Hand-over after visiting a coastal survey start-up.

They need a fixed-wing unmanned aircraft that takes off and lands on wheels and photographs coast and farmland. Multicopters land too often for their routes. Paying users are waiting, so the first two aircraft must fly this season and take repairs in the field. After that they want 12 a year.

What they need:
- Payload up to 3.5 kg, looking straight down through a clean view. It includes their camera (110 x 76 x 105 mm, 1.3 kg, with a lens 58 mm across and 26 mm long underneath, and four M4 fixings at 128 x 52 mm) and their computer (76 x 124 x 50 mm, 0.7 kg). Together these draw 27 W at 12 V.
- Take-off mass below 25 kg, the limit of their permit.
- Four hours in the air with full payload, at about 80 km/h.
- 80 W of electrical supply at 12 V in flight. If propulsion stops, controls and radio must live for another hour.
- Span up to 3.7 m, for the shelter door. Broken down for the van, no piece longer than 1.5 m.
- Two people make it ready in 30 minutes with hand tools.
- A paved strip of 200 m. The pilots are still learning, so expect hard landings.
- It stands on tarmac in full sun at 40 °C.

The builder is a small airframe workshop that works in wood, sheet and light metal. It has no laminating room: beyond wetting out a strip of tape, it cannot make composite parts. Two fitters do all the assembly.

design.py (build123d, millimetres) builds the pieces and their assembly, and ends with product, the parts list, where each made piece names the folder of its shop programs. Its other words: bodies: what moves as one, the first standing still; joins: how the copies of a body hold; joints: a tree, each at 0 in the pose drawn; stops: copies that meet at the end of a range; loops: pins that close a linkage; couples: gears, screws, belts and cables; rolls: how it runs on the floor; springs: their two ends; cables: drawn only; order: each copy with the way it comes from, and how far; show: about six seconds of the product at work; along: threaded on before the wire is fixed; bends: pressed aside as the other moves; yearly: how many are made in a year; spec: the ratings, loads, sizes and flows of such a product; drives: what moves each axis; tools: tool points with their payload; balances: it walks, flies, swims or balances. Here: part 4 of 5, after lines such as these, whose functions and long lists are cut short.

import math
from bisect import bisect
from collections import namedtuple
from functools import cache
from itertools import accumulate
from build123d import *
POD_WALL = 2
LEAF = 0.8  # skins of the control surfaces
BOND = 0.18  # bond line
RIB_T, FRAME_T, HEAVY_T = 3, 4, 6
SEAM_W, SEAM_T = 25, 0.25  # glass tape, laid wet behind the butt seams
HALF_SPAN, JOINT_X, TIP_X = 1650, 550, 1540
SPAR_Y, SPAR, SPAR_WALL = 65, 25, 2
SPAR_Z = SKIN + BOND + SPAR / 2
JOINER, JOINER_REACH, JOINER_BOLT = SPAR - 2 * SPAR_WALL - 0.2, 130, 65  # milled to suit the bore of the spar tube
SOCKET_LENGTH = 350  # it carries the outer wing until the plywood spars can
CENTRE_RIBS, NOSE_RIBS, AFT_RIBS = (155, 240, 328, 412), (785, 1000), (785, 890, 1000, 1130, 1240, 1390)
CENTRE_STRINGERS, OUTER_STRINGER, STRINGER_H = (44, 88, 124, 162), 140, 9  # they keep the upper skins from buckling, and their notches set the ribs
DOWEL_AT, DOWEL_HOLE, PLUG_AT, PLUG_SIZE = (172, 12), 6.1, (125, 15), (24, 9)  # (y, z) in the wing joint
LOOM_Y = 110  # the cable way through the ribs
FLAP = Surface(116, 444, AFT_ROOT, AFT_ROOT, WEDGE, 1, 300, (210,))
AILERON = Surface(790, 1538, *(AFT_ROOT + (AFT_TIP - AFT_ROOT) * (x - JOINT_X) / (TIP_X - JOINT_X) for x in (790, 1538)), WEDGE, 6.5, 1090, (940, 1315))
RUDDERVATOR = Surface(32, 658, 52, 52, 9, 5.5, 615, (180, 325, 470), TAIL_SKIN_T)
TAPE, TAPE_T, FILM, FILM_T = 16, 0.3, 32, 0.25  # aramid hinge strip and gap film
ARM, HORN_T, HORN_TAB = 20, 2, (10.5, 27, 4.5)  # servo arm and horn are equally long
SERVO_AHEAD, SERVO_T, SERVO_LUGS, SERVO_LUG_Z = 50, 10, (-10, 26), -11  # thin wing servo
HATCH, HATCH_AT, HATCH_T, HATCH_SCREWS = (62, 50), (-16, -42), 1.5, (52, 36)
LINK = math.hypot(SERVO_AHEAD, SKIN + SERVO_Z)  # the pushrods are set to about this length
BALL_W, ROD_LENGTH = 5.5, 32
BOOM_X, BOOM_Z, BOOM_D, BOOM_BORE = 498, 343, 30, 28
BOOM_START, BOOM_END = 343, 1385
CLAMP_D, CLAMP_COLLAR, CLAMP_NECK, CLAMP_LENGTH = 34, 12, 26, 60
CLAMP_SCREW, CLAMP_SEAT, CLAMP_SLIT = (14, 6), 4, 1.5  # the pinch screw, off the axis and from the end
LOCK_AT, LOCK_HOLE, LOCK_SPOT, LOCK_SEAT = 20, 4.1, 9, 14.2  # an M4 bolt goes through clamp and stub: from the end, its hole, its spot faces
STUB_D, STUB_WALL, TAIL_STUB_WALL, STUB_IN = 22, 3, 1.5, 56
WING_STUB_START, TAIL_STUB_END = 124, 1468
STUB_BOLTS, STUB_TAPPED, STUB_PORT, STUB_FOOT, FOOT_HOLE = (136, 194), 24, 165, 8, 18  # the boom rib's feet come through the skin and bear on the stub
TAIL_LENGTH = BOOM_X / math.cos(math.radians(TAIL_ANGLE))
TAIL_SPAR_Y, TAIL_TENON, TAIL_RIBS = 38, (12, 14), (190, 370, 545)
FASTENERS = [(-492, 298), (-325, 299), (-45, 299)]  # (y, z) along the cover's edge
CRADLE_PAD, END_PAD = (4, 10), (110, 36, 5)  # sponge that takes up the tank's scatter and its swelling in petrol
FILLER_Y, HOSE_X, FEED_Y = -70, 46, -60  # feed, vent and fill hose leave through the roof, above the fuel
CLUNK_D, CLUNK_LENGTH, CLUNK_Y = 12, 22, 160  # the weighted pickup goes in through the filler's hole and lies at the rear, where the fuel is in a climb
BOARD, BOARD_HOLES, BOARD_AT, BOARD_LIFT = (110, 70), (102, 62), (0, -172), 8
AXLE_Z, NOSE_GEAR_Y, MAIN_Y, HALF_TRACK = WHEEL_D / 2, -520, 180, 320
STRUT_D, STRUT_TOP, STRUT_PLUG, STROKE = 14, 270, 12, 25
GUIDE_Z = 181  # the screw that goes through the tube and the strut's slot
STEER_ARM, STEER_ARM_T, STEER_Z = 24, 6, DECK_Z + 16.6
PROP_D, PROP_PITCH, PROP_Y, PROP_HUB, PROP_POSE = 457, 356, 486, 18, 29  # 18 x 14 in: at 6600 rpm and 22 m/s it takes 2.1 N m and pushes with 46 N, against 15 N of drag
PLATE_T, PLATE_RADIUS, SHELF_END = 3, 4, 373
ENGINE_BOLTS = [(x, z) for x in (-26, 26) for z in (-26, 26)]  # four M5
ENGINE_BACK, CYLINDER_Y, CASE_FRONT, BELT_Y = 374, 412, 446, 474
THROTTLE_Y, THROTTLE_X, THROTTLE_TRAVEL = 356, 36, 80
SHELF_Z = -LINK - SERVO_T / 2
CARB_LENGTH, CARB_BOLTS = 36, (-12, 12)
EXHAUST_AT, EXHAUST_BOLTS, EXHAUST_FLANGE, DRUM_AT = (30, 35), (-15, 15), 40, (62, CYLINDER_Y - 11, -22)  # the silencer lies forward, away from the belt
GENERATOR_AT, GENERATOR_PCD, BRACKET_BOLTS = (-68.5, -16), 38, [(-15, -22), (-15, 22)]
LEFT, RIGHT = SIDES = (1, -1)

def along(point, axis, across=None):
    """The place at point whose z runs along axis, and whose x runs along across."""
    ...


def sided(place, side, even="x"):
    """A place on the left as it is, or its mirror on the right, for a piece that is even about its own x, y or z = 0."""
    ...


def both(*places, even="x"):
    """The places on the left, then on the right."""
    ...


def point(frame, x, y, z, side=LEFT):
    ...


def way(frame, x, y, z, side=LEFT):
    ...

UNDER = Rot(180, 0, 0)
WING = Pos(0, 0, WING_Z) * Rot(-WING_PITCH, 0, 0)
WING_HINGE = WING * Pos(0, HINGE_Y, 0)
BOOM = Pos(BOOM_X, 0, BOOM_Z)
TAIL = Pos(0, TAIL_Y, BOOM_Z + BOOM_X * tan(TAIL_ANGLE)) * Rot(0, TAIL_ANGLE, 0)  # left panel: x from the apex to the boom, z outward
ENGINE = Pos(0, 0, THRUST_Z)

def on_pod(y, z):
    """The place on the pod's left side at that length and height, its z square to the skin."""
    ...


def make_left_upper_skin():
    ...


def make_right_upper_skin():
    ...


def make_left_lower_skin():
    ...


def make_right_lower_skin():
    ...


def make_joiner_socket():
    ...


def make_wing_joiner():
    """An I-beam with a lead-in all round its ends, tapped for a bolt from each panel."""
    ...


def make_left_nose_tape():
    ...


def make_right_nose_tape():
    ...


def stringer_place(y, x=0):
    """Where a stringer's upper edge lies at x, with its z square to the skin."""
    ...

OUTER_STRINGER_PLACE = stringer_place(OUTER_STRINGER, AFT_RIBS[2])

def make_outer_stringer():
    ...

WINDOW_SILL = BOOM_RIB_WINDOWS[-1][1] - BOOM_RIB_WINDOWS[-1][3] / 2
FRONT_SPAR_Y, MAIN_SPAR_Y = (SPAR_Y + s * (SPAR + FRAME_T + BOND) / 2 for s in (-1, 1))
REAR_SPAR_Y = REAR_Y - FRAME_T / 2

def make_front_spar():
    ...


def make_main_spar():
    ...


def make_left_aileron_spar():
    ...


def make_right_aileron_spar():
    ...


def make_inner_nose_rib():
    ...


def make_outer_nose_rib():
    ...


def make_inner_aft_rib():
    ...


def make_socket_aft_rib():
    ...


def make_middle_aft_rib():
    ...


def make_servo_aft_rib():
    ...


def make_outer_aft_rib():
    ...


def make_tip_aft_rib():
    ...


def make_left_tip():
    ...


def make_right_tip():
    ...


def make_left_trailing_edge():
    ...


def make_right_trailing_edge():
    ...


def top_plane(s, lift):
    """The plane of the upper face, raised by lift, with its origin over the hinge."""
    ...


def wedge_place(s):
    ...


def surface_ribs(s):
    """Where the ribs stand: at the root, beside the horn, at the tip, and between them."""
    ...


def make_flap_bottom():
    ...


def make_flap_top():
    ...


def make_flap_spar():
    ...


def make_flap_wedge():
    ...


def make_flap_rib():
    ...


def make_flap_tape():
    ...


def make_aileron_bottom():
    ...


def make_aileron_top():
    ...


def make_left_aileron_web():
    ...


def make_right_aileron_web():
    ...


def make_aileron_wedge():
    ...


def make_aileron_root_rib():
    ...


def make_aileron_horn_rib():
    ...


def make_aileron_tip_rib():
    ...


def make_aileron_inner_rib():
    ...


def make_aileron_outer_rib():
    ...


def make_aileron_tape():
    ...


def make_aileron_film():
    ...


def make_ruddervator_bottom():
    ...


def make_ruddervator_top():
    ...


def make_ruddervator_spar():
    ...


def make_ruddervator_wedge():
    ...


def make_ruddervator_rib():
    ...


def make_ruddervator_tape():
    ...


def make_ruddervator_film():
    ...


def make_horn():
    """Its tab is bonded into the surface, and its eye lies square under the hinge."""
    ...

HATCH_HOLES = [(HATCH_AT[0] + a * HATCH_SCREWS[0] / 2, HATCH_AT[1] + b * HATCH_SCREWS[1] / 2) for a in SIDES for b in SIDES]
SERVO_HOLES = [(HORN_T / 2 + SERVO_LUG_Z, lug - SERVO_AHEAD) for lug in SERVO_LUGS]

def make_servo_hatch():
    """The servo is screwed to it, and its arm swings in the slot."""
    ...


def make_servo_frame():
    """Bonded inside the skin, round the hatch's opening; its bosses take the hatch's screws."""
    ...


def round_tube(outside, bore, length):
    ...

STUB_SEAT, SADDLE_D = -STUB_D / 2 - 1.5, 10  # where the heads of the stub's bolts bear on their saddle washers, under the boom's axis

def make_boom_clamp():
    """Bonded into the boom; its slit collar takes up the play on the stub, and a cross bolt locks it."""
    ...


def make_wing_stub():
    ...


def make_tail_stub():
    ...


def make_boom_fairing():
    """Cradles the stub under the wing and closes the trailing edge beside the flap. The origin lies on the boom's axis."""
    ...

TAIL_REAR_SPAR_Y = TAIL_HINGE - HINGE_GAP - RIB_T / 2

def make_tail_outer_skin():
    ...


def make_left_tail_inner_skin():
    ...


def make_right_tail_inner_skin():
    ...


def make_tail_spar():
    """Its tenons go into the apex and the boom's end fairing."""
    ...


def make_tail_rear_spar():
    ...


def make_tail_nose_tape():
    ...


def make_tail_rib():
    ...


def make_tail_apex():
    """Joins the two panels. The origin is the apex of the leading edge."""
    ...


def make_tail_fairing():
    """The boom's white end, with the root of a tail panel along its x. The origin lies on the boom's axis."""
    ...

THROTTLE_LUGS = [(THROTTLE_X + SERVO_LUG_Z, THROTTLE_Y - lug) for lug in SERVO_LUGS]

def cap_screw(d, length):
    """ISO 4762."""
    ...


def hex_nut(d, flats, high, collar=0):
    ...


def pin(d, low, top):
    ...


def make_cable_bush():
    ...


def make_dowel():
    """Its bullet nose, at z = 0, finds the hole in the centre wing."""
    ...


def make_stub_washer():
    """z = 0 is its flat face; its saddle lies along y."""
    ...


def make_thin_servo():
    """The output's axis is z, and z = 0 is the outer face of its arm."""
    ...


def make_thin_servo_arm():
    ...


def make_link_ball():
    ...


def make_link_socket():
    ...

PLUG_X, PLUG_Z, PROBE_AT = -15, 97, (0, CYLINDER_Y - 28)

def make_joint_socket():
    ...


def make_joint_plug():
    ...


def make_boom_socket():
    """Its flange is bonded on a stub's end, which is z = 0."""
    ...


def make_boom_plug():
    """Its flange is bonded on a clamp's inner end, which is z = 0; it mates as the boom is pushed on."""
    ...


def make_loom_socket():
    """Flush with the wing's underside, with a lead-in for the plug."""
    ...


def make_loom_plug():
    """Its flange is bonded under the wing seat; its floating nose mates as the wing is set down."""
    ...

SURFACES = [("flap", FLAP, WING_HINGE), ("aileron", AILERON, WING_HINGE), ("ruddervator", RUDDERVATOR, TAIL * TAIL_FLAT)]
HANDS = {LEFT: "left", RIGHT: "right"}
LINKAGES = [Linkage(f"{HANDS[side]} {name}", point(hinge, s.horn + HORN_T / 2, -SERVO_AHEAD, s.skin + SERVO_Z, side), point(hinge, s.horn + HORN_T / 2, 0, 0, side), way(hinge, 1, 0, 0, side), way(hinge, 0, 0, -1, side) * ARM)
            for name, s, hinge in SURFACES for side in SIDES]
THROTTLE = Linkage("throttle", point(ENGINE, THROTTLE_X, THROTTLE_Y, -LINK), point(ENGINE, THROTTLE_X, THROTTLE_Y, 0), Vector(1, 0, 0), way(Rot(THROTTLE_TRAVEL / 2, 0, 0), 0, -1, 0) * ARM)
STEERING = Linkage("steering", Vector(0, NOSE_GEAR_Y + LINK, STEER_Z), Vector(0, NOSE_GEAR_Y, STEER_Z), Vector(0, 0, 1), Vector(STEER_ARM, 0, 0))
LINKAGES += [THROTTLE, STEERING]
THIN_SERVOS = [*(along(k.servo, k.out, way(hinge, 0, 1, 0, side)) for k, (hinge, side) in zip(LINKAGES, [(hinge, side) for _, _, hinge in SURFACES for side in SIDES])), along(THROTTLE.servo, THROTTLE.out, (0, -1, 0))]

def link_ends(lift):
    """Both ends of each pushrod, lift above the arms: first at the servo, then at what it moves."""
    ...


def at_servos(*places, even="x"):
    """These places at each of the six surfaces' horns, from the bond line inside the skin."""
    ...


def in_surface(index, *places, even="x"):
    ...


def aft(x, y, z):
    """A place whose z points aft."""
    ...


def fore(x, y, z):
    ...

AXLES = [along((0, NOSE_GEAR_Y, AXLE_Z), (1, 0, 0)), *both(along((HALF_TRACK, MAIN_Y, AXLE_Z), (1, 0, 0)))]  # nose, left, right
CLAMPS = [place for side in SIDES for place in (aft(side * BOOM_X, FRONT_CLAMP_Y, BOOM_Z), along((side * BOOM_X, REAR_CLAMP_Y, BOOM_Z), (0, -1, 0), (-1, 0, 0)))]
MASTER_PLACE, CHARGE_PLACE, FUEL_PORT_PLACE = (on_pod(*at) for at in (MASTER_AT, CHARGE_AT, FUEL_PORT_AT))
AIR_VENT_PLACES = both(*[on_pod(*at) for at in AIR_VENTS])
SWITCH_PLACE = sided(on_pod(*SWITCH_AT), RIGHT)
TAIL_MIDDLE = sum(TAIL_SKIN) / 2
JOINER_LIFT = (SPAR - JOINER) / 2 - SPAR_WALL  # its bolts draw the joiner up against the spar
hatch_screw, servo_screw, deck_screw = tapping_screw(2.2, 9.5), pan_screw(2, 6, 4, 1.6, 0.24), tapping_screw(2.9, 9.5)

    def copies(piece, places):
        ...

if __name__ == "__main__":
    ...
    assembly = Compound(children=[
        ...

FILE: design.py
        WING * Pos(0, LOOM_Y, 0) * make_loom_socket(),  # Loom socket-1
        WING * Pos(0, LOOM_Y, 0) * make_loom_plug(),  # Loom plug-1
        *copies(make_joint_socket(), both(WING * Pos(JOINT_X - BOND, *PLUG_AT), even="y")),  # Joint socket
        *copies(make_joint_plug(), both(WING * Pos(JOINT_X + BOND, *PLUG_AT), even="y")),  # Joint plug
        *copies(make_wing_joiner(), both(WING * Pos(JOINT_X, SPAR_Y, SPAR_Z + JOINER_LIFT))),  # Wing joiner
        *copies(cap_screw(5, 16), both(*[WING * Pos(JOINT_X + s * JOINER_BOLT, SPAR_Y, SPAR_Z + SPAR / 2) for s in (-1, 1)])),  # Joiner bolt
        *copies(make_dowel(), both(WING * along((JOINT_X - 15, *DOWEL_AT), (1, 0, 0)))),  # Dowel
        WING * make_left_lower_skin(),  # Left lower skin-1
        WING * make_left_upper_skin(),  # Left upper skin-1
        WING * make_right_lower_skin(),  # Right lower skin-1
        WING * make_right_upper_skin(),  # Right upper skin-1
        WING * make_left_nose_tape(),  # Left nose tape-1
        WING * make_right_nose_tape(),  # Right nose tape-1
        *copies(make_outer_stringer(), both(WING * OUTER_STRINGER_PLACE, even="y")),  # Outer stringer
        *copies(make_joiner_socket(), both(WING * Pos(JOINT_X + BOND + SOCKET_LENGTH / 2, SPAR_Y, SPAR_Z), even="y")),  # Joiner socket
        *copies(make_front_spar(), both(WING * Pos(0, FRONT_SPAR_Y, 0), even="y")),  # Front spar
        *copies(make_main_spar(), both(WING * Pos(0, MAIN_SPAR_Y, 0), even="y")),  # Main spar
        WING * Pos(0, REAR_SPAR_Y, 0) * make_left_aileron_spar(),  # Left aileron spar-1
        WING * Pos(0, REAR_SPAR_Y, 0) * make_right_aileron_spar(),  # Right aileron spar-1
        *copies(make_inner_nose_rib(), both(WING * Pos(NOSE_RIBS[0], 0, 0))),  # Inner nose rib
        *copies(make_outer_nose_rib(), both(WING * Pos(NOSE_RIBS[1], 0, 0))),  # Outer nose rib
        *copies(make_inner_aft_rib(), both(WING * Pos(AFT_RIBS[0], 0, 0))),  # Inner aft rib
        *copies(make_socket_aft_rib(), both(WING * Pos(AFT_RIBS[1], 0, 0))),  # Socket aft rib
        *copies(make_middle_aft_rib(), both(WING * Pos(AFT_RIBS[2], 0, 0))),  # Middle aft rib
        *copies(make_servo_aft_rib(), both(WING * Pos(AFT_RIBS[3], 0, 0))),  # Servo aft rib
        *copies(make_outer_aft_rib(), both(WING * Pos(AFT_RIBS[4], 0, 0))),  # Outer aft rib
        *copies(make_tip_aft_rib(), both(WING * Pos(AFT_RIBS[5], 0, 0))),  # Tip aft rib
        WING * make_left_trailing_edge(),  # Left trailing edge-1
        WING * make_right_trailing_edge(),  # Right trailing edge-1
        WING * make_left_tip(),  # Left tip-1
        WING * make_right_tip(),  # Right tip-1

        *copies(make_boom_fairing(), both(BOOM)),  # Boom fairing
        *copies(make_wing_stub(), both(BOOM * aft(0, WING_STUB_START, 0))),  # Wing stub
        *copies(make_cable_bush(), both(BOOM * Pos(0, STUB_PORT, STUB_D / 2)) + both(WING * Pos(BOOM_X, STUB_PORT, WINDOW_SILL))),  # Cable bush
        *copies(make_stub_washer(), both(*[BOOM * Pos(0, y, STUB_SEAT) for y in STUB_BOLTS])),  # Stub washer
        *copies(cap_screw(4, 40), both(*[BOOM * Pos(0, y, STUB_SEAT) * UNDER for y in STUB_BOLTS])),  # Stub bolt
        *copies(round_tube(BOOM_D, BOOM_BORE, BOOM_END - BOOM_START), both(BOOM * aft(0, BOOM_START, 0))),  # Boom
        *copies(make_boom_clamp(), CLAMPS),  # Boom clamp
        *copies(cap_screw(3, 12), [place * along((CLAMP_SEAT, *CLAMP_SCREW), (1, 0, 0)) for place in CLAMPS]),  # Clamp screw
        *copies(cap_screw(4, 35), [place * along((LOCK_SEAT, 0, LOCK_AT), (1, 0, 0)) for place in CLAMPS]),  # Lock bolt
        *copies(hex_nut(4, 7, 3.2, 1.8), [place * along((-LOCK_SEAT, 0, LOCK_AT), (-1, 0, 0)) for place in CLAMPS]),  # Lock nut
        *copies(make_boom_socket(), [place * Pos(0, 0, STUB_IN) for place in CLAMPS]),  # Boom socket
        *copies(make_boom_plug(), [place * Pos(0, 0, CLAMP_LENGTH) for place in CLAMPS]),  # Boom plug
        *copies(make_tail_stub(), both(BOOM * fore(0, TAIL_STUB_END, 0))),  # Tail stub
        *copies(make_tail_fairing(), both(TAIL * Pos(TAIL_LENGTH, 0, 0) * Rot(0, 180, 0), even="z")),  # Tail fairing
        Pos(TAIL.position) * make_tail_apex(),  # Tail apex-1
        *copies(make_tail_outer_skin(), both(TAIL * Pos(TAIL_MIDDLE, 0, 0))),  # Tail outer skin
        TAIL * make_left_tail_inner_skin(),  # Left tail inner skin-1
        sided(TAIL, RIGHT) * make_right_tail_inner_skin(),  # Right tail inner skin-1
        *copies(make_tail_spar(), both(TAIL * Pos(TAIL_MIDDLE, TAIL_SPAR_Y, 0))),  # Tail spar
        *copies(make_tail_rear_spar(), both(TAIL * Pos(TAIL_MIDDLE, TAIL_REAR_SPAR_Y, 0))),  # Tail rear spar
        *copies(make_tail_rib(), both(*[TAIL * Pos(x, 0, 0) for x in TAIL_RIBS])),  # Tail rib
        *copies(make_tail_nose_tape(), both(TAIL * Pos(TAIL_MIDDLE, 0, 0))),  # Tail nose tape

        *copies(make_flap_bottom(), in_surface(0, Pos(0, 0, LEAF / 2), even="z")),  # Flap bottom
        *copies(make_flap_top(), in_surface(0, top_plane(FLAP, -LEAF / 2).location, even="z")),  # Flap top
        *copies(make_flap_spar(), in_surface(0, Pos((FLAP.x0 + FLAP.x1) / 2, FLAP.setback + RIB_T / 2, 0))),  # Flap spar
        *copies(make_flap_wedge(), in_surface(0, wedge_place(FLAP))),  # Flap wedge
        *copies(make_flap_rib(), in_surface(0, *[Pos(x, 0, 0) for x in surface_ribs(FLAP)])),  # Flap rib
        *copies(make_flap_tape(), in_surface(0, Pos((FLAP.x0 + FLAP.x1) / 2, 0, -TAPE_T / 2))),  # Flap tape
        *copies(make_aileron_bottom(), in_surface(1, Pos(0, 0, LEAF / 2), even="z")),  # Aileron bottom
        *copies(make_aileron_top(), in_surface(1, top_plane(AILERON, -LEAF / 2).location, even="z")),  # Aileron top
        WING_HINGE * Pos(0, AILERON.setback + RIB_T / 2, 0) * make_left_aileron_web(),  # Left aileron web-1
        WING_HINGE * Pos(0, AILERON.setback + RIB_T / 2, 0) * make_right_aileron_web(),  # Right aileron web-1
        *copies(make_aileron_wedge(), in_surface(1, wedge_place(AILERON))),  # Aileron wedge
        *copies(make_aileron_root_rib(), in_surface(1, Pos(surface_ribs(AILERON)[0], 0, 0))),  # Aileron root rib
        *copies(make_aileron_horn_rib(), in_surface(1, Pos(surface_ribs(AILERON)[1], 0, 0))),  # Aileron horn rib
        *copies(make_aileron_tip_rib(), in_surface(1, Pos(surface_ribs(AILERON)[2], 0, 0))),  # Aileron tip rib
        *copies(make_aileron_inner_rib(), in_surface(1, Pos(AILERON.ribs[0], 0, 0))),  # Aileron inner rib
        *copies(make_aileron_outer_rib(), in_surface(1, Pos(AILERON.ribs[1], 0, 0))),  # Aileron outer rib
        *copies(make_aileron_tape(), in_surface(1, Pos((AILERON.x0 + AILERON.x1) / 2, 0, -TAPE_T / 2))),  # Aileron tape
        *copies(make_aileron_film(), in_surface(1, top_plane(AILERON, FILM_T / 2).location, even="z")),  # Aileron film
        *copies(make_ruddervator_bottom(), in_surface(2, Pos(0, 0, LEAF / 2), even="z")),  # Ruddervator bottom
        *copies(make_ruddervator_top(), in_surface(2, top_plane(RUDDERVATOR, -LEAF / 2).location, even="z")),  # Ruddervator top
        *copies(make_ruddervator_spar(), in_surface(2, Pos(TAIL_MIDDLE, RUDDERVATOR.setback + RIB_T / 2, 0))),  # Ruddervator spar
        *copies(make_ruddervator_wedge(), in_surface(2, wedge_place(RUDDERVATOR))),  # Ruddervator wedge
        *copies(make_ruddervator_rib(), in_surface(2, *[Pos(x, 0, 0) for x in surface_ribs(RUDDERVATOR)])),  # Ruddervator rib
        *copies(make_ruddervator_tape(), in_surface(2, Pos(TAIL_MIDDLE, 0, -TAPE_T / 2))),  # Ruddervator tape
        *copies(make_ruddervator_film(), in_surface(2, top_plane(RUDDERVATOR, FILM_T / 2).location, even="z")),  # Ruddervator film
        *copies(make_horn(), [place for k, (_, s, _) in enumerate(SURFACES) for place in in_surface(k, Pos(s.horn, 0, 0))]),  # Horn
        *copies(make_servo_frame(), at_servos(Pos(*HATCH_AT))),  # Servo frame
        *copies(make_servo_hatch(), at_servos(Pos(0, 0, -HATCH_T / 2), even="z")),  # Servo hatch
        *copies(hatch_screw, at_servos(*[Pos(x, y, -HATCH_T) * UNDER for x, y in HATCH_HOLES])),  # Hatch screw
        *copies(servo_screw, [*at_servos(*[Pos(x, y, -HATCH_T) * UNDER for x, y in SERVO_HOLES]), *(ENGINE * Pos(x, y, SHELF_Z - PLATE_T) * UNDER for x, y in THROTTLE_LUGS)]),  # Servo screw
        *copies(make_thin_servo(), THIN_SERVOS),  # Servo
        *copies(make_thin_servo_arm(), [along(k.servo, k.out, k.arm) for k in LINKAGES[:-1]]),  # Servo arm
        *copies(make_link_ball(), link_ends(BALL_W / 2)),  # Link ball
        *copies(make_link_socket(), link_ends(BALL_W / 2)),  # Link socket
        *copies(cap_screw(2, 8), link_ends(BALL_W)),  # Link screw
        *copies(pin(3, -ROD_LENGTH, 0), [place * along(((LINK + ROD_LENGTH) / 2, 0, 0), (1, 0, 0)) for place in link_ends(BALL_W / 2)[::2]]),  # Pushrod
    ])


# ======== The product

def n(name, *numbers):
    """Names of copies."""
    return [f"{name}-{k}" for k in numbers or (1,)]


def nth(name, index, count):
    """The count copies of the index-th set."""
    return n(name, *range(index * count + 1, (index + 1) * count + 1))


def xyz(vector):
    return [round(v, 4) for v in vector]


def made(material, finish, *names, **more):
    return {name: {"folder": name.lower().replace(" ", "_"), "material": material, "finish": finish, **more} for name in names}


def unit(name, material, finish, grams, **more):
    return {"bought": name, "material": material, "finish": finish, "grams": grams, **more}


def tapped(d, start, end, male=False, pitch=None):
    return {"male": male, "d": d, "pitch": pitch or {2: 0.4, 3: 0.5, 4: 0.7, 5: 0.8, 6: 1, 10: 1.5}[d], "from": list(start), "to": list(end)}


WHITE = "#f4f4f0 paint"
ENGINE_NAME = "two-stroke petrol engine 28 cc, 1.6 kW at 6600 rpm, three sealed ball bearings, Hall sensor"
THIN_SERVO_NAME = "digital wing servo 30 x 30 x 10, 6 V, 1.2 A, 1.2 N m, metal gears 300:1, ball-raced output, magnetic encoder"
STEER_SERVO_NAME = "digital steering servo 40 x 20, 6 V, 1.2 A, 2 N m, metal gears, with a 24 mm aluminium arm"
CARB_NAME, GENERATOR_NAME = "diaphragm carburettor, bore 13, with butterfly throttle", "brushless generator 80 W with pulley"
MOUNT_NAME, DAMPER_NAME = "rubber buffer mount 20 x 20 M6, 43 Shore A, two studs 12 mm", "rubber buffer mount 10 x 10 M4, two studs 10 mm"
WHEEL_NAME, LINK_NAME = "aircraft wheel 130 x 28, rubber on a nylon hub", "ball link M3, bore 2"

PIECES = {
    **made("ABS", WHITE, "Left shell", "Right shell", "Cover", "Centre upper skin", "Centre lower skin", "Left upper skin", "Right upper skin", "Left lower skin", "Right lower skin", "Tail outer skin", "Left tail inner skin",
           "Right tail inner skin", "Flap bottom", "Flap top", "Aileron bottom", "Aileron top", "Ruddervator bottom", "Ruddervator top", "Servo hatch"),
    **made("PA12", WHITE, "Left tip", "Right tip", "Centre trailing edge", "Left trailing edge", "Right trailing edge", "Boom fairing", "Tail fairing", "Tail apex"),
    **made("PA12", "grey plastic", "Left bolt rib", "Right bolt rib", "Front lug", "Middle lug", "Rear lug", "Servo frame", "Window bezel"),
    **made("PA12", "#1c1c1e paint", "Antenna base"),
    **made("PA12", "#44484c paint", "Radome"),
    **made("plywood", "plywood", "Rail", "Nose frame", "Front frame", "Middle frame", "Bay frame", "Tank wall", "Rear cradle", "Gear frame", "Wing seat", "Payload floor", "Nose deck", "Avionics tray",
           "Centre rib", "Centre stringer", "Joint rib", "Front spar", "Main spar", "Left aileron spar", "Right aileron spar", "Outer stringer", "Inner nose rib", "Outer nose rib",
           "Inner aft rib", "Socket aft rib", "Middle aft rib", "Servo aft rib", "Outer aft rib", "Tip aft rib", "Tail spar", "Tail rib", "Flap rib",
           "Left aileron web", "Right aileron web", "Aileron root rib", "Aileron inner rib", "Aileron horn rib", "Aileron outer rib", "Aileron tip rib", "Ruddervator rib"),
    **made("spruce", "spruce", "Centre rear spar", "Tail rear spar", "Flap spar", "Ruddervator spar", "Flap wedge", "Aileron wedge", "Ruddervator wedge"),
    **made("plywood", WHITE, "Firewall"),
    **made("G10 laminate", "#b9c79a plastic", "Front cradle"),
    **made("fabric", "white fabric", "Flap tape", "Aileron tape", "Ruddervator tape", flexible=True),  # aramid
    **made("PET", "#f4f4f0 plastic", "Aileron film", "Ruddervator film", flexible=True),
    **made("HDPE", "#e6e2d0 plastic", "Tank"),
    **made("aluminium 6061-T6", "aluminium", "Centre spar", "Joiner socket", "Wing joiner", "Boom rib", "Tail stub", "Boom clamp", "Horn", "Gear plate", "Sleeve", "Spring cap", "Fork", "Steering arm",
           "Steering spacer", "Bearing spacer", "Side spacer", "Leg spacer", "Engine standoff", "Snubber", "Generator bracket", "Propeller washer"),
    **made("aluminium 7075-T6", "aluminium", "Steering tube", "Wing stub"),
    **made("aluminium 7075-T6", "#55564f paint", "Left leg", "Right leg"),
    **made("aluminium 5052-H32", "aluminium", "Engine plate"),
    **made("aluminium 6061-T6", "black anodised aluminium", "Pitot socket"),
    **made("stainless steel 303", "stainless steel", "Strut"),
    **made("spring steel", "spring steel", "Nose spring"),
    **made("FR4", "green", "Distribution board"),
    **made("aluminium 6061-T6", "aluminium", "Wing bush"),

    **{name: {"bought": size} for name, size in {
        "Cover insert": "INSERT M3x4", "Unit screw": "ISO7380 M3x6", "Tray screw": "ISO7380 M3x8", "Deck screw": "TAPPING 2.9x9.5", "Hatch screw": "TAPPING 2.2x9.5", "Damper nut": "ISO10511 M4",
        "Board screw": "ISO4762 M3x5", "Standoff screw": "ISO7380 M3x8", "Gear bolt": "ISO7380 M5x20", "Gear nut": "ISO7040 M5", "Leg screw": "ISO4762 M6x12", "Sleeve screw": "ISO7380 M4x12", "Sleeve washer": "ISO7089 M4",
        "Steering bearing outer ring": "BEARING 6804", "Steering bearing inner ring": "BEARING 6804", "Set screw": "ISO4026 M3x6", "Guide nut": "ISO10511 M3",
        "Bearing outer ring": "BEARING 698", "Bearing inner ring": "BEARING 698",  # the wheel bearings are 698-2RS, sealed and greased for life
        "Axle washer": "ISO7089 M6", "Axle nut": "ISO7040 M6", "Mount nut": "ISO7040 M6", "Snubber screw": "ISO4762 M5x35",
        "Engine screw": "ISO4762 M5x75", "Carburettor screw": "ISO4762 M4x45", "Silencer screw": "ISO4762 M4x12", "Bracket screw": "ISO4762 M4x14", "Generator screw": "ISO4762 M3x12", "Propeller nut": "ISO7040 M10",
        "Stub bolt": "ISO4762 M4x40", "Clamp screw": "ISO4762 M3x12", "Lock bolt": "ISO4762 M4x35", "Lock nut": "ISO10511 M4", "Servo screw": "ISO7045 M2x6", "Link screw": "ISO4762 M2x8",
        "Pushrod": f"ROD M3x{ROD_LENGTH}"}.items()},
    "Cover screw": {"bought": "ISO7380 M3x8", "finish": "blackened steel"},
    "Wing bolt": {"bought": "ISO4762 M5x25", "finish": "blackened steel"},
    "Joiner bolt": {"bought": "ISO4762 M5x16", "finish": "blackened steel"},
    "Tee nut": unit("tee nut M5 x 7, steel", "mild steel", "zinc steel", 2.7, threads=[tapped(5, (0, 0, -5.8), (0, 0, 1.2))]),
    "Mount tee nut": unit("tee nut M6 x 7, steel", "mild steel", "zinc steel", 3.5, threads=[tapped(6, (0, 0, -5.8), (0, 0, 1.3))]),
    "Damper tee nut": unit("tee nut M4 x 4.8, steel", "mild steel", "zinc steel", 1.4, threads=[tapped(4, (0, 0, -3.8), (0, 0, 1))]),
    "Small tee nut": unit("tee nut M3 x 4.6, steel", "mild steel", "zinc steel", 0.6, threads=[tapped(3, (0, 0, -3.8), (0, 0, 0.8))]),
    "Grommet": unit("rubber grommet, hole 21, bore 17, for a 6 mm wall", "rubber NBR", "black rubber", 2),
    "Snubber grommet": unit("rubber grommet, hole 17, bore 14, for a 3 mm wall", "rubber NBR", "black rubber", 1),
    "Cable bush": unit("nylon cable bush, hole 9, bore 6.4", "PA6", "black plastic", 0.2),
    "Board standoff": unit("hexagon standoff M3 x 8, female-female, 5.5 across flats, brass", "brass", "brass", 1.41, threads=[tapped(3, (0, 0, z), (0, 0, BOARD_LIFT / 2)) for z in (0, BOARD_LIFT)]),
    "Guide screw": unit("shoulder screw 4 x 20, M3, 12.9", "steel", "blackened steel", 3.2, threads=[tapped(3, (0, 0, 0), (0, 0, -7), True)]),
    "Axle": unit("shoulder screw 8 x 45, M6, ISO 7379, 12.9", "steel", "blackened steel", 25, threads=[tapped(6, (0, 0, 0), (0, 0, -11), True)]),
    "Strut bush": unit("wrapped composite bush 14 x 16 x 10, steel lined with bronze and PTFE", "steel", "steel", 3.5),
    "Steering shim": unit("shim ring 20 x 24 x 1, steel", "steel", "steel", 1.1),
    "Bump ring": unit("polyurethane bump ring 20 x 14 x 6, 80 Shore A", "polyurethane rubber", "#d9d6c8 plastic", 1.1),
    "Fork pin": unit("slotted spring pin ISO 8752 3 x 16, heavy duty, 6.32 kN", "spring steel", "blackened steel", 0.528, flexible=True),
    "Cap pin": unit("slotted spring pin ISO 8752 3 x 20, heavy duty, 6.32 kN", "spring steel", "blackened steel", 0.662, flexible=True),
    "Dowel": unit("bullet-nose locating dowel 6 x 30, steel", "steel", "steel", 6),
    "Stub washer": unit("saddle washer M4 for 22 mm tube, aluminium", "aluminium", "aluminium", 0.3),
    **{name: unit(f"glass tape {SEAM_W} mm, laid wet in epoxy, {length} long", "glass fabric", "white fabric", grams, flexible=True) for name, length, grams in (
        ("Front keel tape", 125, 1.3), ("Rear keel tape", 580, 5.9), ("Centre nose tape", 1085, 11), ("Left nose tape", 975, 10), ("Right nose tape", 975, 10), ("Tail nose tape", 605, 6))},
    **{name: unit(f"self-adhesive sponge strip {CRADLE_PAD[1]} x {CRADLE_PAD[0]}, closed cell, fuel-proof", "foam NBR", "black rubber", 3, flexible=True) for name in ("Front pad", "Rear pad")},
    "End pad": unit("self-adhesive sponge pad 110 x 36 x 5, closed cell, fuel-proof", "foam NBR", "black rubber", 3),
    "Air vent": unit("louvred air vent, hole 25", "PA6", "white plastic", 1),
    "Window pane": unit("optical glass window 76 x 2, coated", "glass", "clear", 22.6),
    "Boom": unit(f"roll-wrapped carbon tube {BOOM_D} x {BOOM_BORE} x {BOOM_END - BOOM_START}", "carbon fibre", "#17181b plastic", 147),
    "Tyre": unit(WHEEL_NAME, "rubber", "black rubber", 85),
    "Hub": unit(WHEEL_NAME, "PA6", "black plastic", 38),
    "Servo": unit(THIN_SERVO_NAME, "aluminium", "black anodised aluminium", 28, threads=[tapped(2, (x, -SERVO_T / 2, SERVO_LUG_Z), (x, SERVO_T / 2, SERVO_LUG_Z)) for x in SERVO_LUGS]),
    "Servo arm": unit(THIN_SERVO_NAME, "aluminium", "aluminium", 2, threads=[tapped(2, (ARM, 0, 0), (ARM, 0, -HORN_T))]),
    "Steering servo": unit(STEER_SERVO_NAME, "pa6, glass-filled", "black plastic", 58),
    "Steering servo arm": unit(STEER_SERVO_NAME, "aluminium", "aluminium", 3, threads=[tapped(2, (STEER_ARM, 0, 0), (STEER_ARM, 0, -HORN_T))]),
    "Link ball": unit(LINK_NAME, "brass", "brass", 0.5),
    "Link socket": unit(LINK_NAME, "PA6", "black plastic", 0.5, threads=[tapped(3, (17, 0, 0), (8, 0, 0))]),
    "Engine": unit(ENGINE_NAME, "aluminium", "#141416 paint", 780, threads=[
        *(tapped(5, (x, ENGINE_BACK, z), (x, ENGINE_BACK + 10, z)) for x, z in ENGINE_BOLTS), *(tapped(4, (0, ENGINE_BACK, z), (0, ENGINE_BACK + 12, z)) for z in CARB_BOLTS),
        *(tapped(4, (x, CASE_FRONT, z), (x, CASE_FRONT - 10, z)) for x, z in BRACKET_BOLTS), tapped(4, (*PROBE_AT, 88), (*PROBE_AT, 81)),
        *(tapped(4, (EXHAUST_AT[0], CYLINDER_Y + y, EXHAUST_AT[1]), (EXHAUST_AT[0] - 10, CYLINDER_Y + y, EXHAUST_AT[1])) for y in EXHAUST_BOLTS)]),
    "Crankshaft": unit(ENGINE_NAME, "steel", "steel", 260, threads=[tapped(10, (0, 0, PROP_Y + PROP_HUB), (0, 0, PROP_Y + 37), True)]),
    "Plug cap": unit("shielded spark plug cap", "silicone", "#b3202c plastic", 15),
    "Head probe": unit("cylinder head temperature probe M4", "stainless steel", "stainless steel", 5, threads=[tapped(4, (0, 0, 0), (0, 0, -6), True)]),
    "Carburettor": unit(CARB_NAME, "aluminium", "aluminium", 85),
    "Throttle shaft": unit(CARB_NAME, "brass", "brass", 8, threads=[tapped(2, (ARM, 0, 0), (ARM, 0, -HORN_T))]),
    "Air filter": unit("mesh air filter in a rubber cup, for a 16 mm neck", "rubber NBR", "#2a2a2a plastic", 12),
    "Silencer": unit("silencer for a 28 cc two-stroke", "aluminium", "#2c2c2e paint", 110),
    "Generator": unit(GENERATOR_NAME, "aluminium", "black anodised aluminium", 170, threads=[tapped(3, (0, s * GENERATOR_PCD / 2, 0), (0, s * GENERATOR_PCD / 2, -7)) for s in SIDES]),
    "Generator rotor": unit(GENERATOR_NAME, "steel", "steel", 70),
    "Belt": unit("ribbed belt 3PJ, 7 wide, endless, 235 effective length", "rubber EPDM", "black rubber", 5, flexible=True),
    "Propeller": unit(f"two-blade pusher propeller {PROP_D} x {PROP_PITCH}, bore 10", "glass-filled nylon", "#69746a plastic", 110),
    **{name: unit(MOUNT_NAME, "zinc steel", "zinc steel", 7.5, threads=[tapped(6, (0, 0, 0), (0, 0, -12), True)]) for name in ("Mount foot", "Mount head")},
    "Mount rubber": unit(MOUNT_NAME, "rubber, 43 shore a", "black rubber", 5.6, flexible=True),
    **{name: unit(DAMPER_NAME, "zinc steel", "zinc steel", 1.5, threads=[tapped(4, (0, 0, 0), (0, 0, -10), True)]) for name in ("Damper foot", "Damper head")},
    "Damper rubber": unit(DAMPER_NAME, "rubber, 55 shore a", "black rubber", 0.7, flexible=True),
    "Filler": unit("push-in tank neck with sealed cap, hole 25", "rubber NBR", "black plastic", 18),
    **{name: unit("brass elbow for 3 mm hose in a barbed rubber bung, hole 10", "rubber NBR", "brass", 4) for name in ("Feed fitting", "Fill fitting")},
    "Vent fitting": unit("brass vent elbow with roll-over valve, for 3 mm hose, in a barbed rubber bung, hole 10", "rubber NBR", "brass", 4),
    "Fuel port": unit("self-sealing fuelling coupling for 3 mm hose, M10 x 1 bulkhead", "aluminium", "aluminium", 5, threads=[tapped(10, (0, 0, -POD_WALL), (0, 0, 4), True, 1)]),
    "Fuel port nut": unit("panel nut M10 x 1", "aluminium", "aluminium", 0.4, threads=[tapped(10, (0, 0, 0), (0, 0, 2), pitch=1)]),
    "Clunk": unit("weighted fuel pickup with sintered filter, for 3 mm hose", "brass", "brass", 13),
    "Pitot tube": unit("pitot-static tube 8 x 240, with a twin hose", "carbon fibre", "#2b2c2e plastic", 16),
    "Satellite antenna": unit("satellite receiver with patch antenna and compass, 5 V", "ABS", "white plastic", 45),
    "Link antenna": unit("stub antenna with SMA bulkhead jack, 50 ohm", "ABS", "black plastic", 14, threads=[tapped(6.35, (0, 0, 0), (0, 0, 11), True, 0.706)]),
    "Antenna nut": unit("SMA panel nut 1/4-36", "brass", "brass", 0.5, threads=[tapped(6.35, (0, 0, 0), (0, 0, 2), pitch=0.706)]),
    "Ignition switch": unit("toggle switch, one pole, 28 V 5 A, M6 bush", "steel", "chrome", 6, threads=[tapped(6, (0, 0, -POD_WALL), (0, 0, 5), True, 0.75)]),
    "Switch nut": unit("panel nut M6 x 0.75", "brass", "chrome", 0.4, threads=[tapped(6, (0, 0, 0), (0, 0, 1.6), pitch=0.75)]),
    "Master switch": unit("sealed round rocker switch, hole 20, on-off, 14 V 20 A", "PA6", "black plastic", 6),
    "Charge socket": unit("DC panel socket 5.5 x 2.5, 10 A, M12 x 1 bush", "brass", "chrome", 9, threads=[tapped(12, (0, 0, -POD_WALL), (0, 0, 3), True, 1)]),
    "Charge socket nut": unit("panel nut M12 x 1", "brass", "chrome", 1, threads=[tapped(12, (0, 0, 0), (0, 0, 2), pitch=1)]),
    "Battery": unit("lithium battery pack 11.1 V 21 Ah with protection board, fuse, thermistor and keyed plug", "PVC", "#2456a6 plastic", 1400),
    "Battery strap": unit("hook-and-loop strap 16 x 400", "fabric", "black fabric", 6, flexible=True),
    "Power unit": unit("generator power unit 80 W: rectifier, 12 V regulator, battery charger, ground power input and bus voltage sensor", "aluminium", "#a3261f paint", 210),
    "Autopilot": unit("autopilot with vibration-damped inertial and pressure sensors, 12 V 3 W", "aluminium", "#202226 paint", 110),
    "Telemetry radio": unit("telemetry radio with its antenna, 12 V 4 W", "aluminium", "aluminium", 55),
    "Receiver": unit("pilot's radio receiver 2.4 GHz with its antennas, 5 V", "ABS", "black plastic", 18),
    "Airspeed sensor": unit("differential pressure sensor, 5 V", "ABS", "black plastic", 8),
    "Data link": unit("broadband data radio and router 5 GHz, 12 V 8 W", "aluminium", "aluminium", 70),
    "Ignition box": unit("potted capacitor discharge ignition with speed output, 12 V 0.5 A", "aluminium", "aluminium", 120),
    "Camera": unit("survey camera with lens, 12 V 12 W", "aluminium", "#1d1d1f paint", 1300),
    "Payload computer": unit("payload computer with recorder, 12 V 15 W", "aluminium", "#4a4e55 paint", 700),
    "Joint socket": unit("keyed blind-mate socket, 3 poles, 5 A", "PA6", "green plastic", 3),
    "Joint plug": unit("keyed blind-mate plug, 3 poles, 5 A", "PA6", "green plastic", 3),
    "Boom socket": unit("concentric blind-mate socket, 3 poles, 3 A", "PA6", "black plastic", 3),
    "Boom plug": unit("concentric blind-mate plug, 3 poles, 3 A", "PA6", "black plastic", 3),
    "Loom socket": unit("keyed blind-mate socket, 24 poles, 5 A", "aluminium", "black anodised aluminium", 9),
    "Loom plug": unit("keyed blind-mate angle plug with a floating nose, 24 poles, 5 A", "aluminium", "black anodised aluminium", 14),
}

# Screws into metal are set with threadlocker, and the pushrods are locked by the tight threads of their nylon sockets; neither is listed as a join
BODIES, JOINTS, LOOPS, JOINS, DRIVES, BENDS, ORDER = {"frame": []}, [], [], [], [], [], []
UP, DOWN, AFT, FORE, PORT, STARBOARD = (0, 0, 1), (0, 0, -1), (0, 1, 0), (0, -1, 0), (1, 0, 0), (-1, 0, 0)
WING_UP, WING_AFT = way(WING, 0, 0, 1), way(WING, 0, 1, 0)


def join(how, one, *others):
    JOINS.extend([one, other, how] for names in others for other in names)


def hinge(name, on, at, axis, **more):
    JOINTS.append({"name": name, "type": "hinge", "on": on, "moves": name, "at": xyz(at), "axis": xyz(axis), **more})


def put(names, source=None, travel=40, **more):
    """A step of the order; a name without a number is a group."""
    names = [f"@{names}"] if isinstance(names, str) else names
    return {"put": names, **({"from": xyz(source), "travel": travel} if source is not None else {}), **more}


def group(name, *steps):
    ORDER.append({"group": name, "steps": list(steps)})


def fit_link(index):
    return put(f"{LINKAGES[index].name} link", LINKAGES[index].out, 12), put(nth("Link screw", index, 2), LINKAGES[index].out, 10)


# Eight parallelogram linkages: a servo arm, a pushrod and an arm of the same length. Their ball links move in one plane and are listed as hinges
for i, k in enumerate(LINKAGES):
    arm = n("Steering servo arm") if k is STEERING else n("Servo arm", i + 1)
    balls, sockets, screws = (nth(name, i, 2) for name in ("Link ball", "Link socket", "Link screw"))
    BODIES.update({k.name: [balls[1], screws[1]], f"{k.name} servo": [*arm, balls[0], screws[0]], f"{k.name} rod": [*n("Pushrod", i + 1), *sockets]})
    LOOPS.append({"between": [f"{k.name} rod", k.name], "at": xyz(k.pivot + k.arm + k.out * (BALL_W / 2)), "axis": xyz(k.out)})
    group(f"{k.name} link", put(n("Pushrod", i + 1)), put([sockets[0], balls[0]], (k.servo - k.pivot).normalized(), 12), put([sockets[1], balls[1]], (k.pivot - k.servo).normalized(), 12))

# Six control surfaces, each on its hinge strip
FITTING = {}
for i, (kind, s, frame, side) in enumerate((kind, s, frame, side) for kind, s, frame in SURFACES for side in SIDES):
    name, title, hand, copy = LINKAGES[i].name, kind.title(), HANDS[side].title(), i % 2 + 1
    up = way(frame, 0, 0, 1, side)
    bottom, top, tape, film = (f"{title} {part}-{copy}" for part in ("bottom", "top", "tape", "film"))
    web = n(f"{hand} aileron web") if s is AILERON else n(f"{title} spar", copy)
    wedge = n(f"{title} wedge", copy)
    ribs = [f"Aileron {place} rib-{copy}" for place in ("root", "horn", "tip", "inner", "outer")] if s is AILERON else nth(f"{title} rib", i % 2, len(surface_ribs(s)))
    lower, upper = {"flap": ("Centre lower skin-1", None), "aileron": (f"{hand} lower skin-1", f"{hand} upper skin-1"), "ruddervator": (f"{hand} tail inner skin-1", f"Tail outer skin-{copy}")}[kind]
    BODIES[name] += [bottom, top, *web, *wedge, *ribs, f"Horn-{i + 1}"]
    hinge(name, "frame", point(frame, s.horn, 0, 0, side), way(frame, -1, 0, 0, side) * side, range={"flap": [0, 40], "aileron": [-20, 20], "ruddervator": [-25, 25]}[kind], flexes=tape)
    DRIVES.append({"joint": name, "by": [f"Servo-{i + 1}", f"Servo arm-{i + 1}"], "rated": 0.8, "peak": 1.2, "speed": 60 if s is FLAP else 350})  # the flaps ask 0.2 N m and share the ailerons' servo
    join("glue", bottom, web, wedge, ribs, n("Horn", i + 1), [tape])
    join("glue", top, web, wedge, ribs)
    join("glue", web[0], ribs)
    join("glue", ribs[1], n("Horn", i + 1))
    join("glue", lower, [tape], n("Servo frame", i + 1))
    group(name, put([bottom]), put(web + wedge, up), put(ribs, up), put([top], up), put(n("Horn", i + 1), -up))
    group(f"{name} servo", put([f"Servo-{i + 1}", f"Servo arm-{i + 1}"]), put(n("Servo hatch", i + 1), -up), put(nth("Servo screw", i, 2), -up, 10))
    FITTING[name] = [put([tape], -up, 10), put(name, way(frame, 0, 1, 1, side), 60), put(f"{name} servo", -up), put(nth("Hatch screw", i, 4), -up, 12), *fit_link(i)]
    if upper:
        join("glue", upper, [film])
        BENDS += [[film, piece] for piece in (top, *web, *ribs)]
        FITTING[name].append(put([film], up, 10))

# Throttle, propeller and generator
BODIES["throttle"] += n("Throttle shaft")
BODIES.update({"propeller": ["Crankshaft-1", "Propeller-1", "Propeller washer-1", "Propeller nut-1"], "generator": n("Generator rotor")})
hinge("throttle", "frame", THROTTLE.pivot, STARBOARD, range=[0, THROTTLE_TRAVEL])
hinge("propeller", "frame", point(ENGINE, 0, PROP_Y, 0), AFT)
hinge("generator", "frame", point(ENGINE, GENERATOR_AT[0], BELT_Y, GENERATOR_AT[1]), AFT)
DRIVES += [{"joint": "throttle", "by": ["Servo-7", "Servo arm-7"], "rated": 0.4, "peak": 1.2, "speed": 350}, {"joint": "propeller", "by": ["Engine-1", "Crankshaft-1"], "rated": 2.3, "peak": 2.3, "speed": 6600 * 6}]
join("press", "Engine-1", n("Plug cap"))  # it clips on the spark plug, which is drawn as part of the engine
join("press", "Carburettor-1", n("Air filter"))
join("press", "Engine plate-1", n("Snubber grommet", 1, 2))
group("engine plate", put(n("Engine plate")), put(n("Snubber grommet", 1, 2), AFT, 10), put(["Servo-7", "Servo arm-7"], UP), put(nth("Servo screw", 6, 2), DOWN, 10))
group("generator", put(n("Generator bracket")), put(["Generator-1", "Generator rotor-1"], FORE), put(n("Generator screw", 1, 2), AFT, 14))
group("power module", put(["Engine-1", "Crankshaft-1"]), put(n("Plug cap"), UP), put(n("Head probe"), UP), put(["Carburettor-1", "Throttle shaft-1"], FORE), put(n("Carburettor screw", 1, 2), FORE, 50), put(n("Air filter"), FORE),
      put(n("Silencer"), PORT), put(n("Silencer screw", 1, 2), PORT, 14), put("generator", STARBOARD), put(n("Bracket screw", 1, 2), AFT, 15), put(n("Belt"), in_place="wound"),
      put(nth("Engine standoff", 0, 4), FORE), put("engine plate", FORE, 90), put(nth("Engine screw", 0, 4), FORE, 85), *fit_link(6))

# Landing gear
BODIES["steering"] += ["Steering tube-1", "Steering arm-1", "Set screw-1", "Steering shim-1", "Nose spring-1", "Spring cap-1", "Cap pin-1", "Guide screw-1", "Guide nut-1", *n("Strut bush", 1, 2),
                       "Steering spacer-1", *n("Steering bearing inner ring", 1, 2)]
BODIES["strut"] = ["Strut-1", "Bump ring-1", "Fork-1", "Fork pin-1", "Axle-1", "Axle washer-1", "Axle nut-1", "Bearing spacer-1", *n("Side spacer", 1, 4), *n("Bearing inner ring", 1, 2)]
hinge("steering", "frame", STEERING.pivot, UP, range=[-30, 30])
JOINTS.append({"name": "strut", "type": "slide", "on": "steering", "moves": "strut", "at": [0, NOSE_GEAR_Y, GUIDE_Z], "axis": UP, "range": [0, STROKE]})
DRIVES.append({"joint": "steering", "by": ["Steering servo-1", "Steering servo arm-1"], "rated": 0.7, "peak": 2, "speed": 300})
WHEELS = ["nose wheel", "left wheel", "right wheel"]
for i, (name, axle) in enumerate(zip(WHEELS, AXLES)):
    outer, inner, out = nth("Bearing outer ring", i, 2), nth("Bearing inner ring", i, 2), way(axle, 0, 0, 1)
    BODIES[name] = [f"Tyre-{i + 1}", f"Hub-{i + 1}", *outer]
    hinge(name, "frame" if i else "strut", axle.position, PORT)
    join("press", f"Hub-{i + 1}", outer)
    group(name, put([f"Hub-{i + 1}", f"Tyre-{i + 1}"]), put([outer[0], inner[0]], -out), put(n("Bearing spacer", i + 1), out), put([outer[1], inner[1]], out))
    if i:
        group(f"{name} axle", put(n("Axle", i + 1)), put(n("Side spacer", i + 1), -out, 60), put(name, -out, 60), put(n("Leg spacer", i), -out))
for k in LINKAGES:
    hinge(f"{k.name} servo", "frame", k.servo, k.out)
    hinge(f"{k.name} rod", f"{k.name} servo", k.servo + k.arm + k.out * (BALL_W / 2), k.out)
join("glue", "Fork-1", n("Strut"))
join("press", "Fork-1", n("Fork pin"))
join("press", "Strut-1", n("Bump ring"))
join("press", "Steering tube-1", n("Strut bush", 1, 2), n("Cap pin"))
join("press", "Sleeve-1", n("Steering bearing outer ring", 1, 2))
BENDS.append(["Bump ring-1", "Steering tube-1"])
group("fork", put(n("Fork")), put(n("Strut"), UP), put(n("Fork pin"), FORE, 20), put(n("Bump ring"), UP, 130), put("nose wheel", DOWN, 90), put(n("Side spacer", 1, 4), DOWN, 70), put(n("Axle"), PORT, 60),
      put(n("Axle washer"), STARBOARD, 12), put(n("Axle nut"), STARBOARD, 12))
group("nose leg", put(n("Steering tube")), put(n("Strut bush", 1), DOWN, 25), put(n("Strut bush", 2), UP, 45), put("fork", DOWN, 100), put(n("Guide screw"), FORE, 30), put(n("Guide nut"), AFT, 10),
      put(n("Nose spring"), UP, 105), put(n("Spring cap"), UP, 10), put(n("Cap pin"), FORE, 22))
lower_rings, upper_rings = ([f"Steering bearing {ring} ring-{k}" for ring in ("outer", "inner")] for k in (1, 2))
group("sleeve", put(n("Sleeve")), put(lower_rings, DOWN, 10), put(n("Steering spacer"), UP, 32), put(upper_rings, UP, 10))
group("nose deck", put(n("Nose deck")), put("sleeve", DOWN), put(nth("Sleeve washer", 0, 4), UP, 14), put(nth("Sleeve screw", 0, 4), UP, 14), put(["Steering servo-1", "Steering servo arm-1"], UP),
      put(nth("Deck screw", 0, 4), UP, 12), put("nose leg", DOWN, 90), put(n("Steering shim"), UP, 55), put(n("Steering arm"), UP, 55), put(n("Set screw"), STARBOARD, 10), *fit_link(7))

# Pod
FRAMES = ["Nose frame-1", "Front frame-1", "Middle frame-1", "Bay frame-1", "Front cradle-1", "Rear cradle-1", "Gear frame-1", "Firewall-1"]
LUGS = [[f"{place} lug-{copy}" for place in ("Front", "Middle", "Rear")] for copy in (1, 2)]
KEEL_TAPES, TANK_FITTINGS = ["Front keel tape-1", "Rear keel tape-1"], ["Filler-1", "Feed fitting-1", "Vent fitting-1", "Fill fitting-1"]
FLOOR_NUT_COPIES, TRAY_NUT_COPIES, IGNITION_NUT_COPIES = (n("Small tee nut", *range(a, b)) for a, b in ((1, 5), (5, 15), (15, 17)))
join("glue", "Left shell-1", FRAMES, KEEL_TAPES, n("Right shell"), n("Rail", 1), n("Radome"), n("Window bezel"), n("Air vent", 1, 2))
join("glue", "Right shell-1", FRAMES, KEEL_TAPES, n("Rail", 2), n("Window bezel"), n("Air vent", 3, 4))
join("snap", "Left shell-1", n("Master switch"))
join("glue", "Window bezel-1", n("Window pane"))
join("glue", "Nose deck-1", FRAMES[:2])
join("glue", "Payload floor-1", FRAMES[1:4])
join("glue", "Wing seat-1", FRAMES[4:], n("Loom plug"))
join("press", "Wing seat-1", nth("Tee nut", 0, 4))
join("press", "Payload floor-1", FLOOR_NUT_COPIES, nth("Damper tee nut", 0, 4))
join("press", "Avionics tray-1", TRAY_NUT_COPIES)
join("press", "Gear frame-1", IGNITION_NUT_COPIES)
join("press", "Firewall-1", n("Grommet", 1, 2), nth("Mount tee nut", 0, 4), n("Tee nut", 5, 6))
join("glue", "Pitot socket-1", n("Nose frame"), n("Pitot tube"))
join("press", "Tank-1", TANK_FITTINGS)
for frame, pad in (("Tank wall-1", "End pad-1"), ("Front cradle-1", "Front pad-1"), ("Rear cradle-1", "Rear pad-1"), ("Gear frame-1", "End pad-2")):
    join("glue", frame, [pad])
join("rests", "Tank wall-1", n("Rail", 1, 2))
join("tie", "Battery-1", n("Battery strap", 1, 2))  # the straps close by hook and loop
join("tie", "Payload floor-1", n("Battery strap", 1, 2))
for i, side in enumerate(SIDES):
    join("glue", f"Rail-{i + 1}", FRAMES[1:4], LUGS[i])
    for lug, held, at in zip(LUGS[i], nth("Cover insert", i, 3), FASTENERS):
        join("press", lug, [held])
    join("press", f"Rail-{i + 1}", nth("Small tee nut", 8 + i, 2))
    group(f"{HANDS[side]} rail", put(n("Rail", i + 1)), put(nth("Small tee nut", 8 + i, 2), DOWN, 10), put(LUGS[i], UP), *[put([held], way(on_pod(*at), 0, 0, 1, side), 8) for held, at in zip(nth("Cover insert", i, 3), FASTENERS)])
group("front frames", put(n("Payload floor")), put(FLOOR_NUT_COPIES + nth("Damper tee nut", 0, 4), DOWN, 10), put(n("Middle frame"), DOWN, 90), put(n("Front frame"), FORE), put(n("Bay frame"), AFT),
      put("nose deck", FORE), put(n("Nose frame"), FORE))
group("firewall", put(n("Firewall")), put(n("Grommet", 1, 2), AFT, 12), put(nth("Mount tee nut", 0, 4) + n("Tee nut", 5, 6), FORE, 10),
      *[put([f"Mount foot-{k}", f"Mount rubber-{k}", f"Mount head-{k}"], AFT, 15) for k in (1, 2, 3, 4)])
group("gear bay", put(n("Gear frame")), put(IGNITION_NUT_COPIES, FORE, 10), put(n("Ignition box"), AFT), put(n("Unit screw", 15, 16), AFT, 10), put(n("Gear plate"), AFT),
      put(nth("Gear bolt", 0, 4), FORE, 22), put(nth("Gear nut", 0, 4), AFT, 14), put(n("End pad", 2), FORE, 10), put("firewall", AFT), put(nth("Gear bolt", 1, 4), AFT, 22), put(nth("Gear nut", 1, 4), FORE, 12))
for place in ("Front", "Rear"):
    group(f"{place.lower()} cradle", put(n(f"{place} cradle")), put(n(f"{place} pad"), FORE, 12))
group("rear frames", put(n("Wing seat")), put(nth("Tee nut", 0, 4), -WING_UP, 10), put(n("Loom plug"), -WING_UP, 20), put("front cradle", DOWN), put("rear cradle", DOWN), put("gear bay", DOWN))
group("tank", put(n("Tank")), put(n("Clunk"), path=[[0, 0, 40], [0, FILLER_Y - CLUNK_Y - CLUNK_LENGTH / 2, 0], [0, 0, 120]]), put(TANK_FITTINGS, UP))  # the clunk hangs on its hose and follows the fuel; it has no join
group("tank wall", put(n("Tank wall")), put(n("End pad", 1), AFT, 10))


def through_skin(name, nut, place):
    """A bush goes in from inside the pod, and its nut on from outside."""
    return put(n(name), -way(place, 0, 0, 1), 20), put(n(nut), way(place, 0, 0, 1), 18)


def air_vents(*numbers):
    return [put(n("Air vent", k), way(AIR_VENT_PLACES[k - 1], 0, 0, 1), 10) for k in numbers]


group("right shell", put(n("Right shell")), *through_skin("Ignition switch", "Switch nut", SWITCH_PLACE), *air_vents(3, 4))
group("left shell", put(n("Left shell")), *through_skin("Charge socket", "Charge socket nut", CHARGE_PLACE), *through_skin("Fuel port", "Fuel port nut", FUEL_PORT_PLACE),
      put(n("Master switch"), way(MASTER_PLACE, 0, 0, 1), 22), *air_vents(1, 2))
group("avionics", put(n("Avionics tray")), put(TRAY_NUT_COPIES, DOWN, 10), put(["Autopilot-1", "Telemetry radio-1", "Receiver-1", "Airspeed sensor-1", "Data link-1"], UP), put(n("Unit screw", *range(5, 15)), UP, 10),
      put(nth("Board standoff", 0, 4), UP), put(nth("Standoff screw", 0, 4), DOWN, 10), put(n("Distribution board"), UP), put(nth("Board screw", 0, 4), UP, 10))

# Wing, booms and tail
CENTRE_RIB_COPIES, STRINGER_COPIES = [*nth("Centre rib", 0, 2 * len(CENTRE_RIBS)), "Left bolt rib-1", "Right bolt rib-1", *n("Boom rib", 1, 2), *n("Joint rib", 1, 3)], nth("Centre stringer", 0, len(CENTRE_STRINGERS))
for one in ("Centre lower skin-1", "Centre upper skin-1", "Centre spar-1", "Centre rear spar-1"):
    join("glue", one, CENTRE_RIB_COPIES)
for one in STRINGER_COPIES:
    join("glue", one, CENTRE_RIB_COPIES[:-4])
join("glue", "Centre lower skin-1", ["Centre upper skin-1", "Centre nose tape-1", "Centre spar-1", "Centre rear spar-1", "Loom socket-1"], n("Boom fairing", 1, 2))
join("glue", "Centre upper skin-1", ["Centre nose tape-1", "Centre rear spar-1"], STRINGER_COPIES)
join("glue", "Centre rear spar-1", n("Centre trailing edge"), n("Boom fairing", 1, 2))
join("glue", "Antenna base-1", ["Centre upper skin-1", "Satellite antenna-1"])
for i, side in enumerate(SIDES):
    hand, copy, out = HANDS[side], i + 1, Vector(side, 0, 0)
    lower, upper, tip, edge, inner = (f"{hand.title()} {part}-1" for part in ("lower skin", "upper skin", "tip", "trailing edge", "tail inner skin"))
    socket, front, main, rear, root = f"Joiner socket-{copy}", f"Front spar-{copy}", f"Main spar-{copy}", f"{hand.title()} aileron spar-1", f"Joint rib-{2 * copy}"
    noses, afts = [f"{place} nose rib-{copy}" for place in ("Inner", "Outer")], [f"{place} aft rib-{copy}" for place in ("Inner", "Socket", "Middle", "Servo", "Outer", "Tip")]
    tape, stringer = f"{hand.title()} nose tape-1", f"Outer stringer-{copy}"
    join("glue", f"{hand.title()} bolt rib-1", nth("Wing bush", i, 2))
    join("glue", f"Joint rib-{2 * copy - 1}", n("Joint socket", copy))
    join("glue", lower, [upper, tape, socket, front, main, rear, root, tip], noses, afts)
    join("glue", upper, [tape, stringer, front, main, rear, root, tip], noses, afts)
    join("glue", socket, [front, main, root])
    join("glue", front, noses)
    join("glue", main, afts)
    join("glue", stringer, afts)
    join("glue", rear, afts, [edge, root])
    join("glue", root, n("Dowel", copy), n("Joint plug", copy))
    group(f"{hand} boom rib", put(n("Boom rib", copy)), put(n("Cable bush", copy + 2), path=[xyz(WING_UP * 8), [20, 0, 0]]))
    group(f"{hand} wing stub", put(n("Boom fairing", copy)), put(n("Wing stub", copy), AFT, 220), put(n("Cable bush", copy), UP, 20), put(n("Boom socket", 2 * copy - 1), AFT, 15))
    group(f"{hand} wing", put([lower]), put([tape], WING_AFT + WING_UP * 0.2, 30), put([socket], WING_UP), put([front, main, rear], WING_UP), put([root, *noses, *afts, f"Servo frame-{2 + copy}"], WING_UP),
          put([stringer], way(WING * OUTER_STRINGER_PLACE, 0, 0, 1)), put([f"Dowel-{copy}", f"Joint plug-{copy}"], -out), put([upper], WING_UP), put([tip], out), put([edge], WING_AFT), *FITTING[f"{hand} aileron"])

    clamps, outer, web, tail_rear, ribs = nth("Boom clamp", i, 2), f"Tail outer skin-{copy}", f"Tail spar-{copy}", f"Tail rear spar-{copy}", nth("Tail rib", i, len(TAIL_RIBS))
    outward = way(TAIL, 0, 0, 1, side)
    join("glue", f"Boom fairing-{copy}", n("Wing stub", copy))
    join("press", f"Wing stub-{copy}", n("Cable bush", copy))
    join("press", f"Boom rib-{copy}", n("Cable bush", copy + 2))
    join("glue", f"Boom-{copy}", clamps)
    join("clamp", clamps[0], n("Wing stub", copy))
    join("clamp", clamps[1], n("Tail stub", copy))
    join("glue", f"Tail fairing-{copy}", n("Tail stub", copy), [web, inner, outer])
    join("glue", "Tail apex-1", [web, inner, outer])
    join("glue", inner, [outer, web, tail_rear], n("Tail nose tape", copy), ribs)
    join("glue", outer, [web, tail_rear], n("Tail nose tape", copy), ribs)
    join("glue", web, ribs)
    join("glue", tail_rear, ribs)
    for end, clamp, stub, plug, mate, inward in zip(("front", "rear"), clamps, ("Wing stub", "Tail stub"), nth("Boom plug", i, 2), nth("Boom socket", i, 2), (AFT, FORE)):
        join("glue", clamp, [plug])
        join("glue", mate, n(stub, copy))
        group(f"{hand} {end} clamp", put([clamp]), put([plug], inward, 15))
    group(f"{hand} boom", put(n("Boom", copy)), put(f"{hand} front clamp", FORE, 55), put(f"{hand} rear clamp", AFT, 55), put(n("Clamp screw", 2 * copy - 1), PORT, 16), put(n("Clamp screw", 2 * copy), STARBOARD, 16))
    group(f"{hand} tail root", put(n("Tail fairing", copy)), put(n("Tail stub", copy), FORE, 70), put(n("Boom socket", 2 * copy), FORE, 15))
    group(f"{hand} tail", put([inner]), put(n("Tail nose tape", copy), outward), put([web, f"Servo frame-{4 + copy}"], outward), put(ribs, outward), put([tail_rear], outward), put([outer], outward), *FITTING[f"{hand} ruddervator"])
group("centre spar", put(n("Centre spar")), put("left boom rib", PORT, 70), put("right boom rib", STARBOARD, 70))
group("centre wing", put(n("Centre lower skin")), put(n("Centre nose tape"), WING_AFT + WING_UP * 0.2, 30), put("centre spar", WING_UP), put(["Centre rear spar-1", "Loom socket-1", *n("Servo frame", 1, 2)], WING_UP),
      put([rib for rib in CENTRE_RIB_COPIES if rib not in n("Boom rib", 1, 2)], WING_UP), put(nth("Wing bush", 0, 4), WING_UP),
      *[put([one], way(WING * stringer_place(y), 0, 0, 1)) for one, y in zip(STRINGER_COPIES, CENTRE_STRINGERS)],
      put(n("Joint socket", 1), PORT), put(n("Joint socket", 2), STARBOARD), put(n("Centre upper skin"), WING_UP), put(n("Centre trailing edge"), WING_AFT),
      put("left wing stub", -WING_UP), put("right wing stub", -WING_UP), put(nth("Stub washer", 0, 4), DOWN, 10), put(nth("Stub bolt", 0, 4), DOWN, 45), *FITTING["left flap"], *FITTING["right flap"],
      put(n("Antenna base"), WING_UP), put(n("Satellite antenna"), WING_UP))
group("tail", put(n("Tail apex")), *[put(f"{HANDS[side]} {part}", way(TAIL, 1, 0, 0, side)) for side in SIDES for part in ("tail", "tail root")])
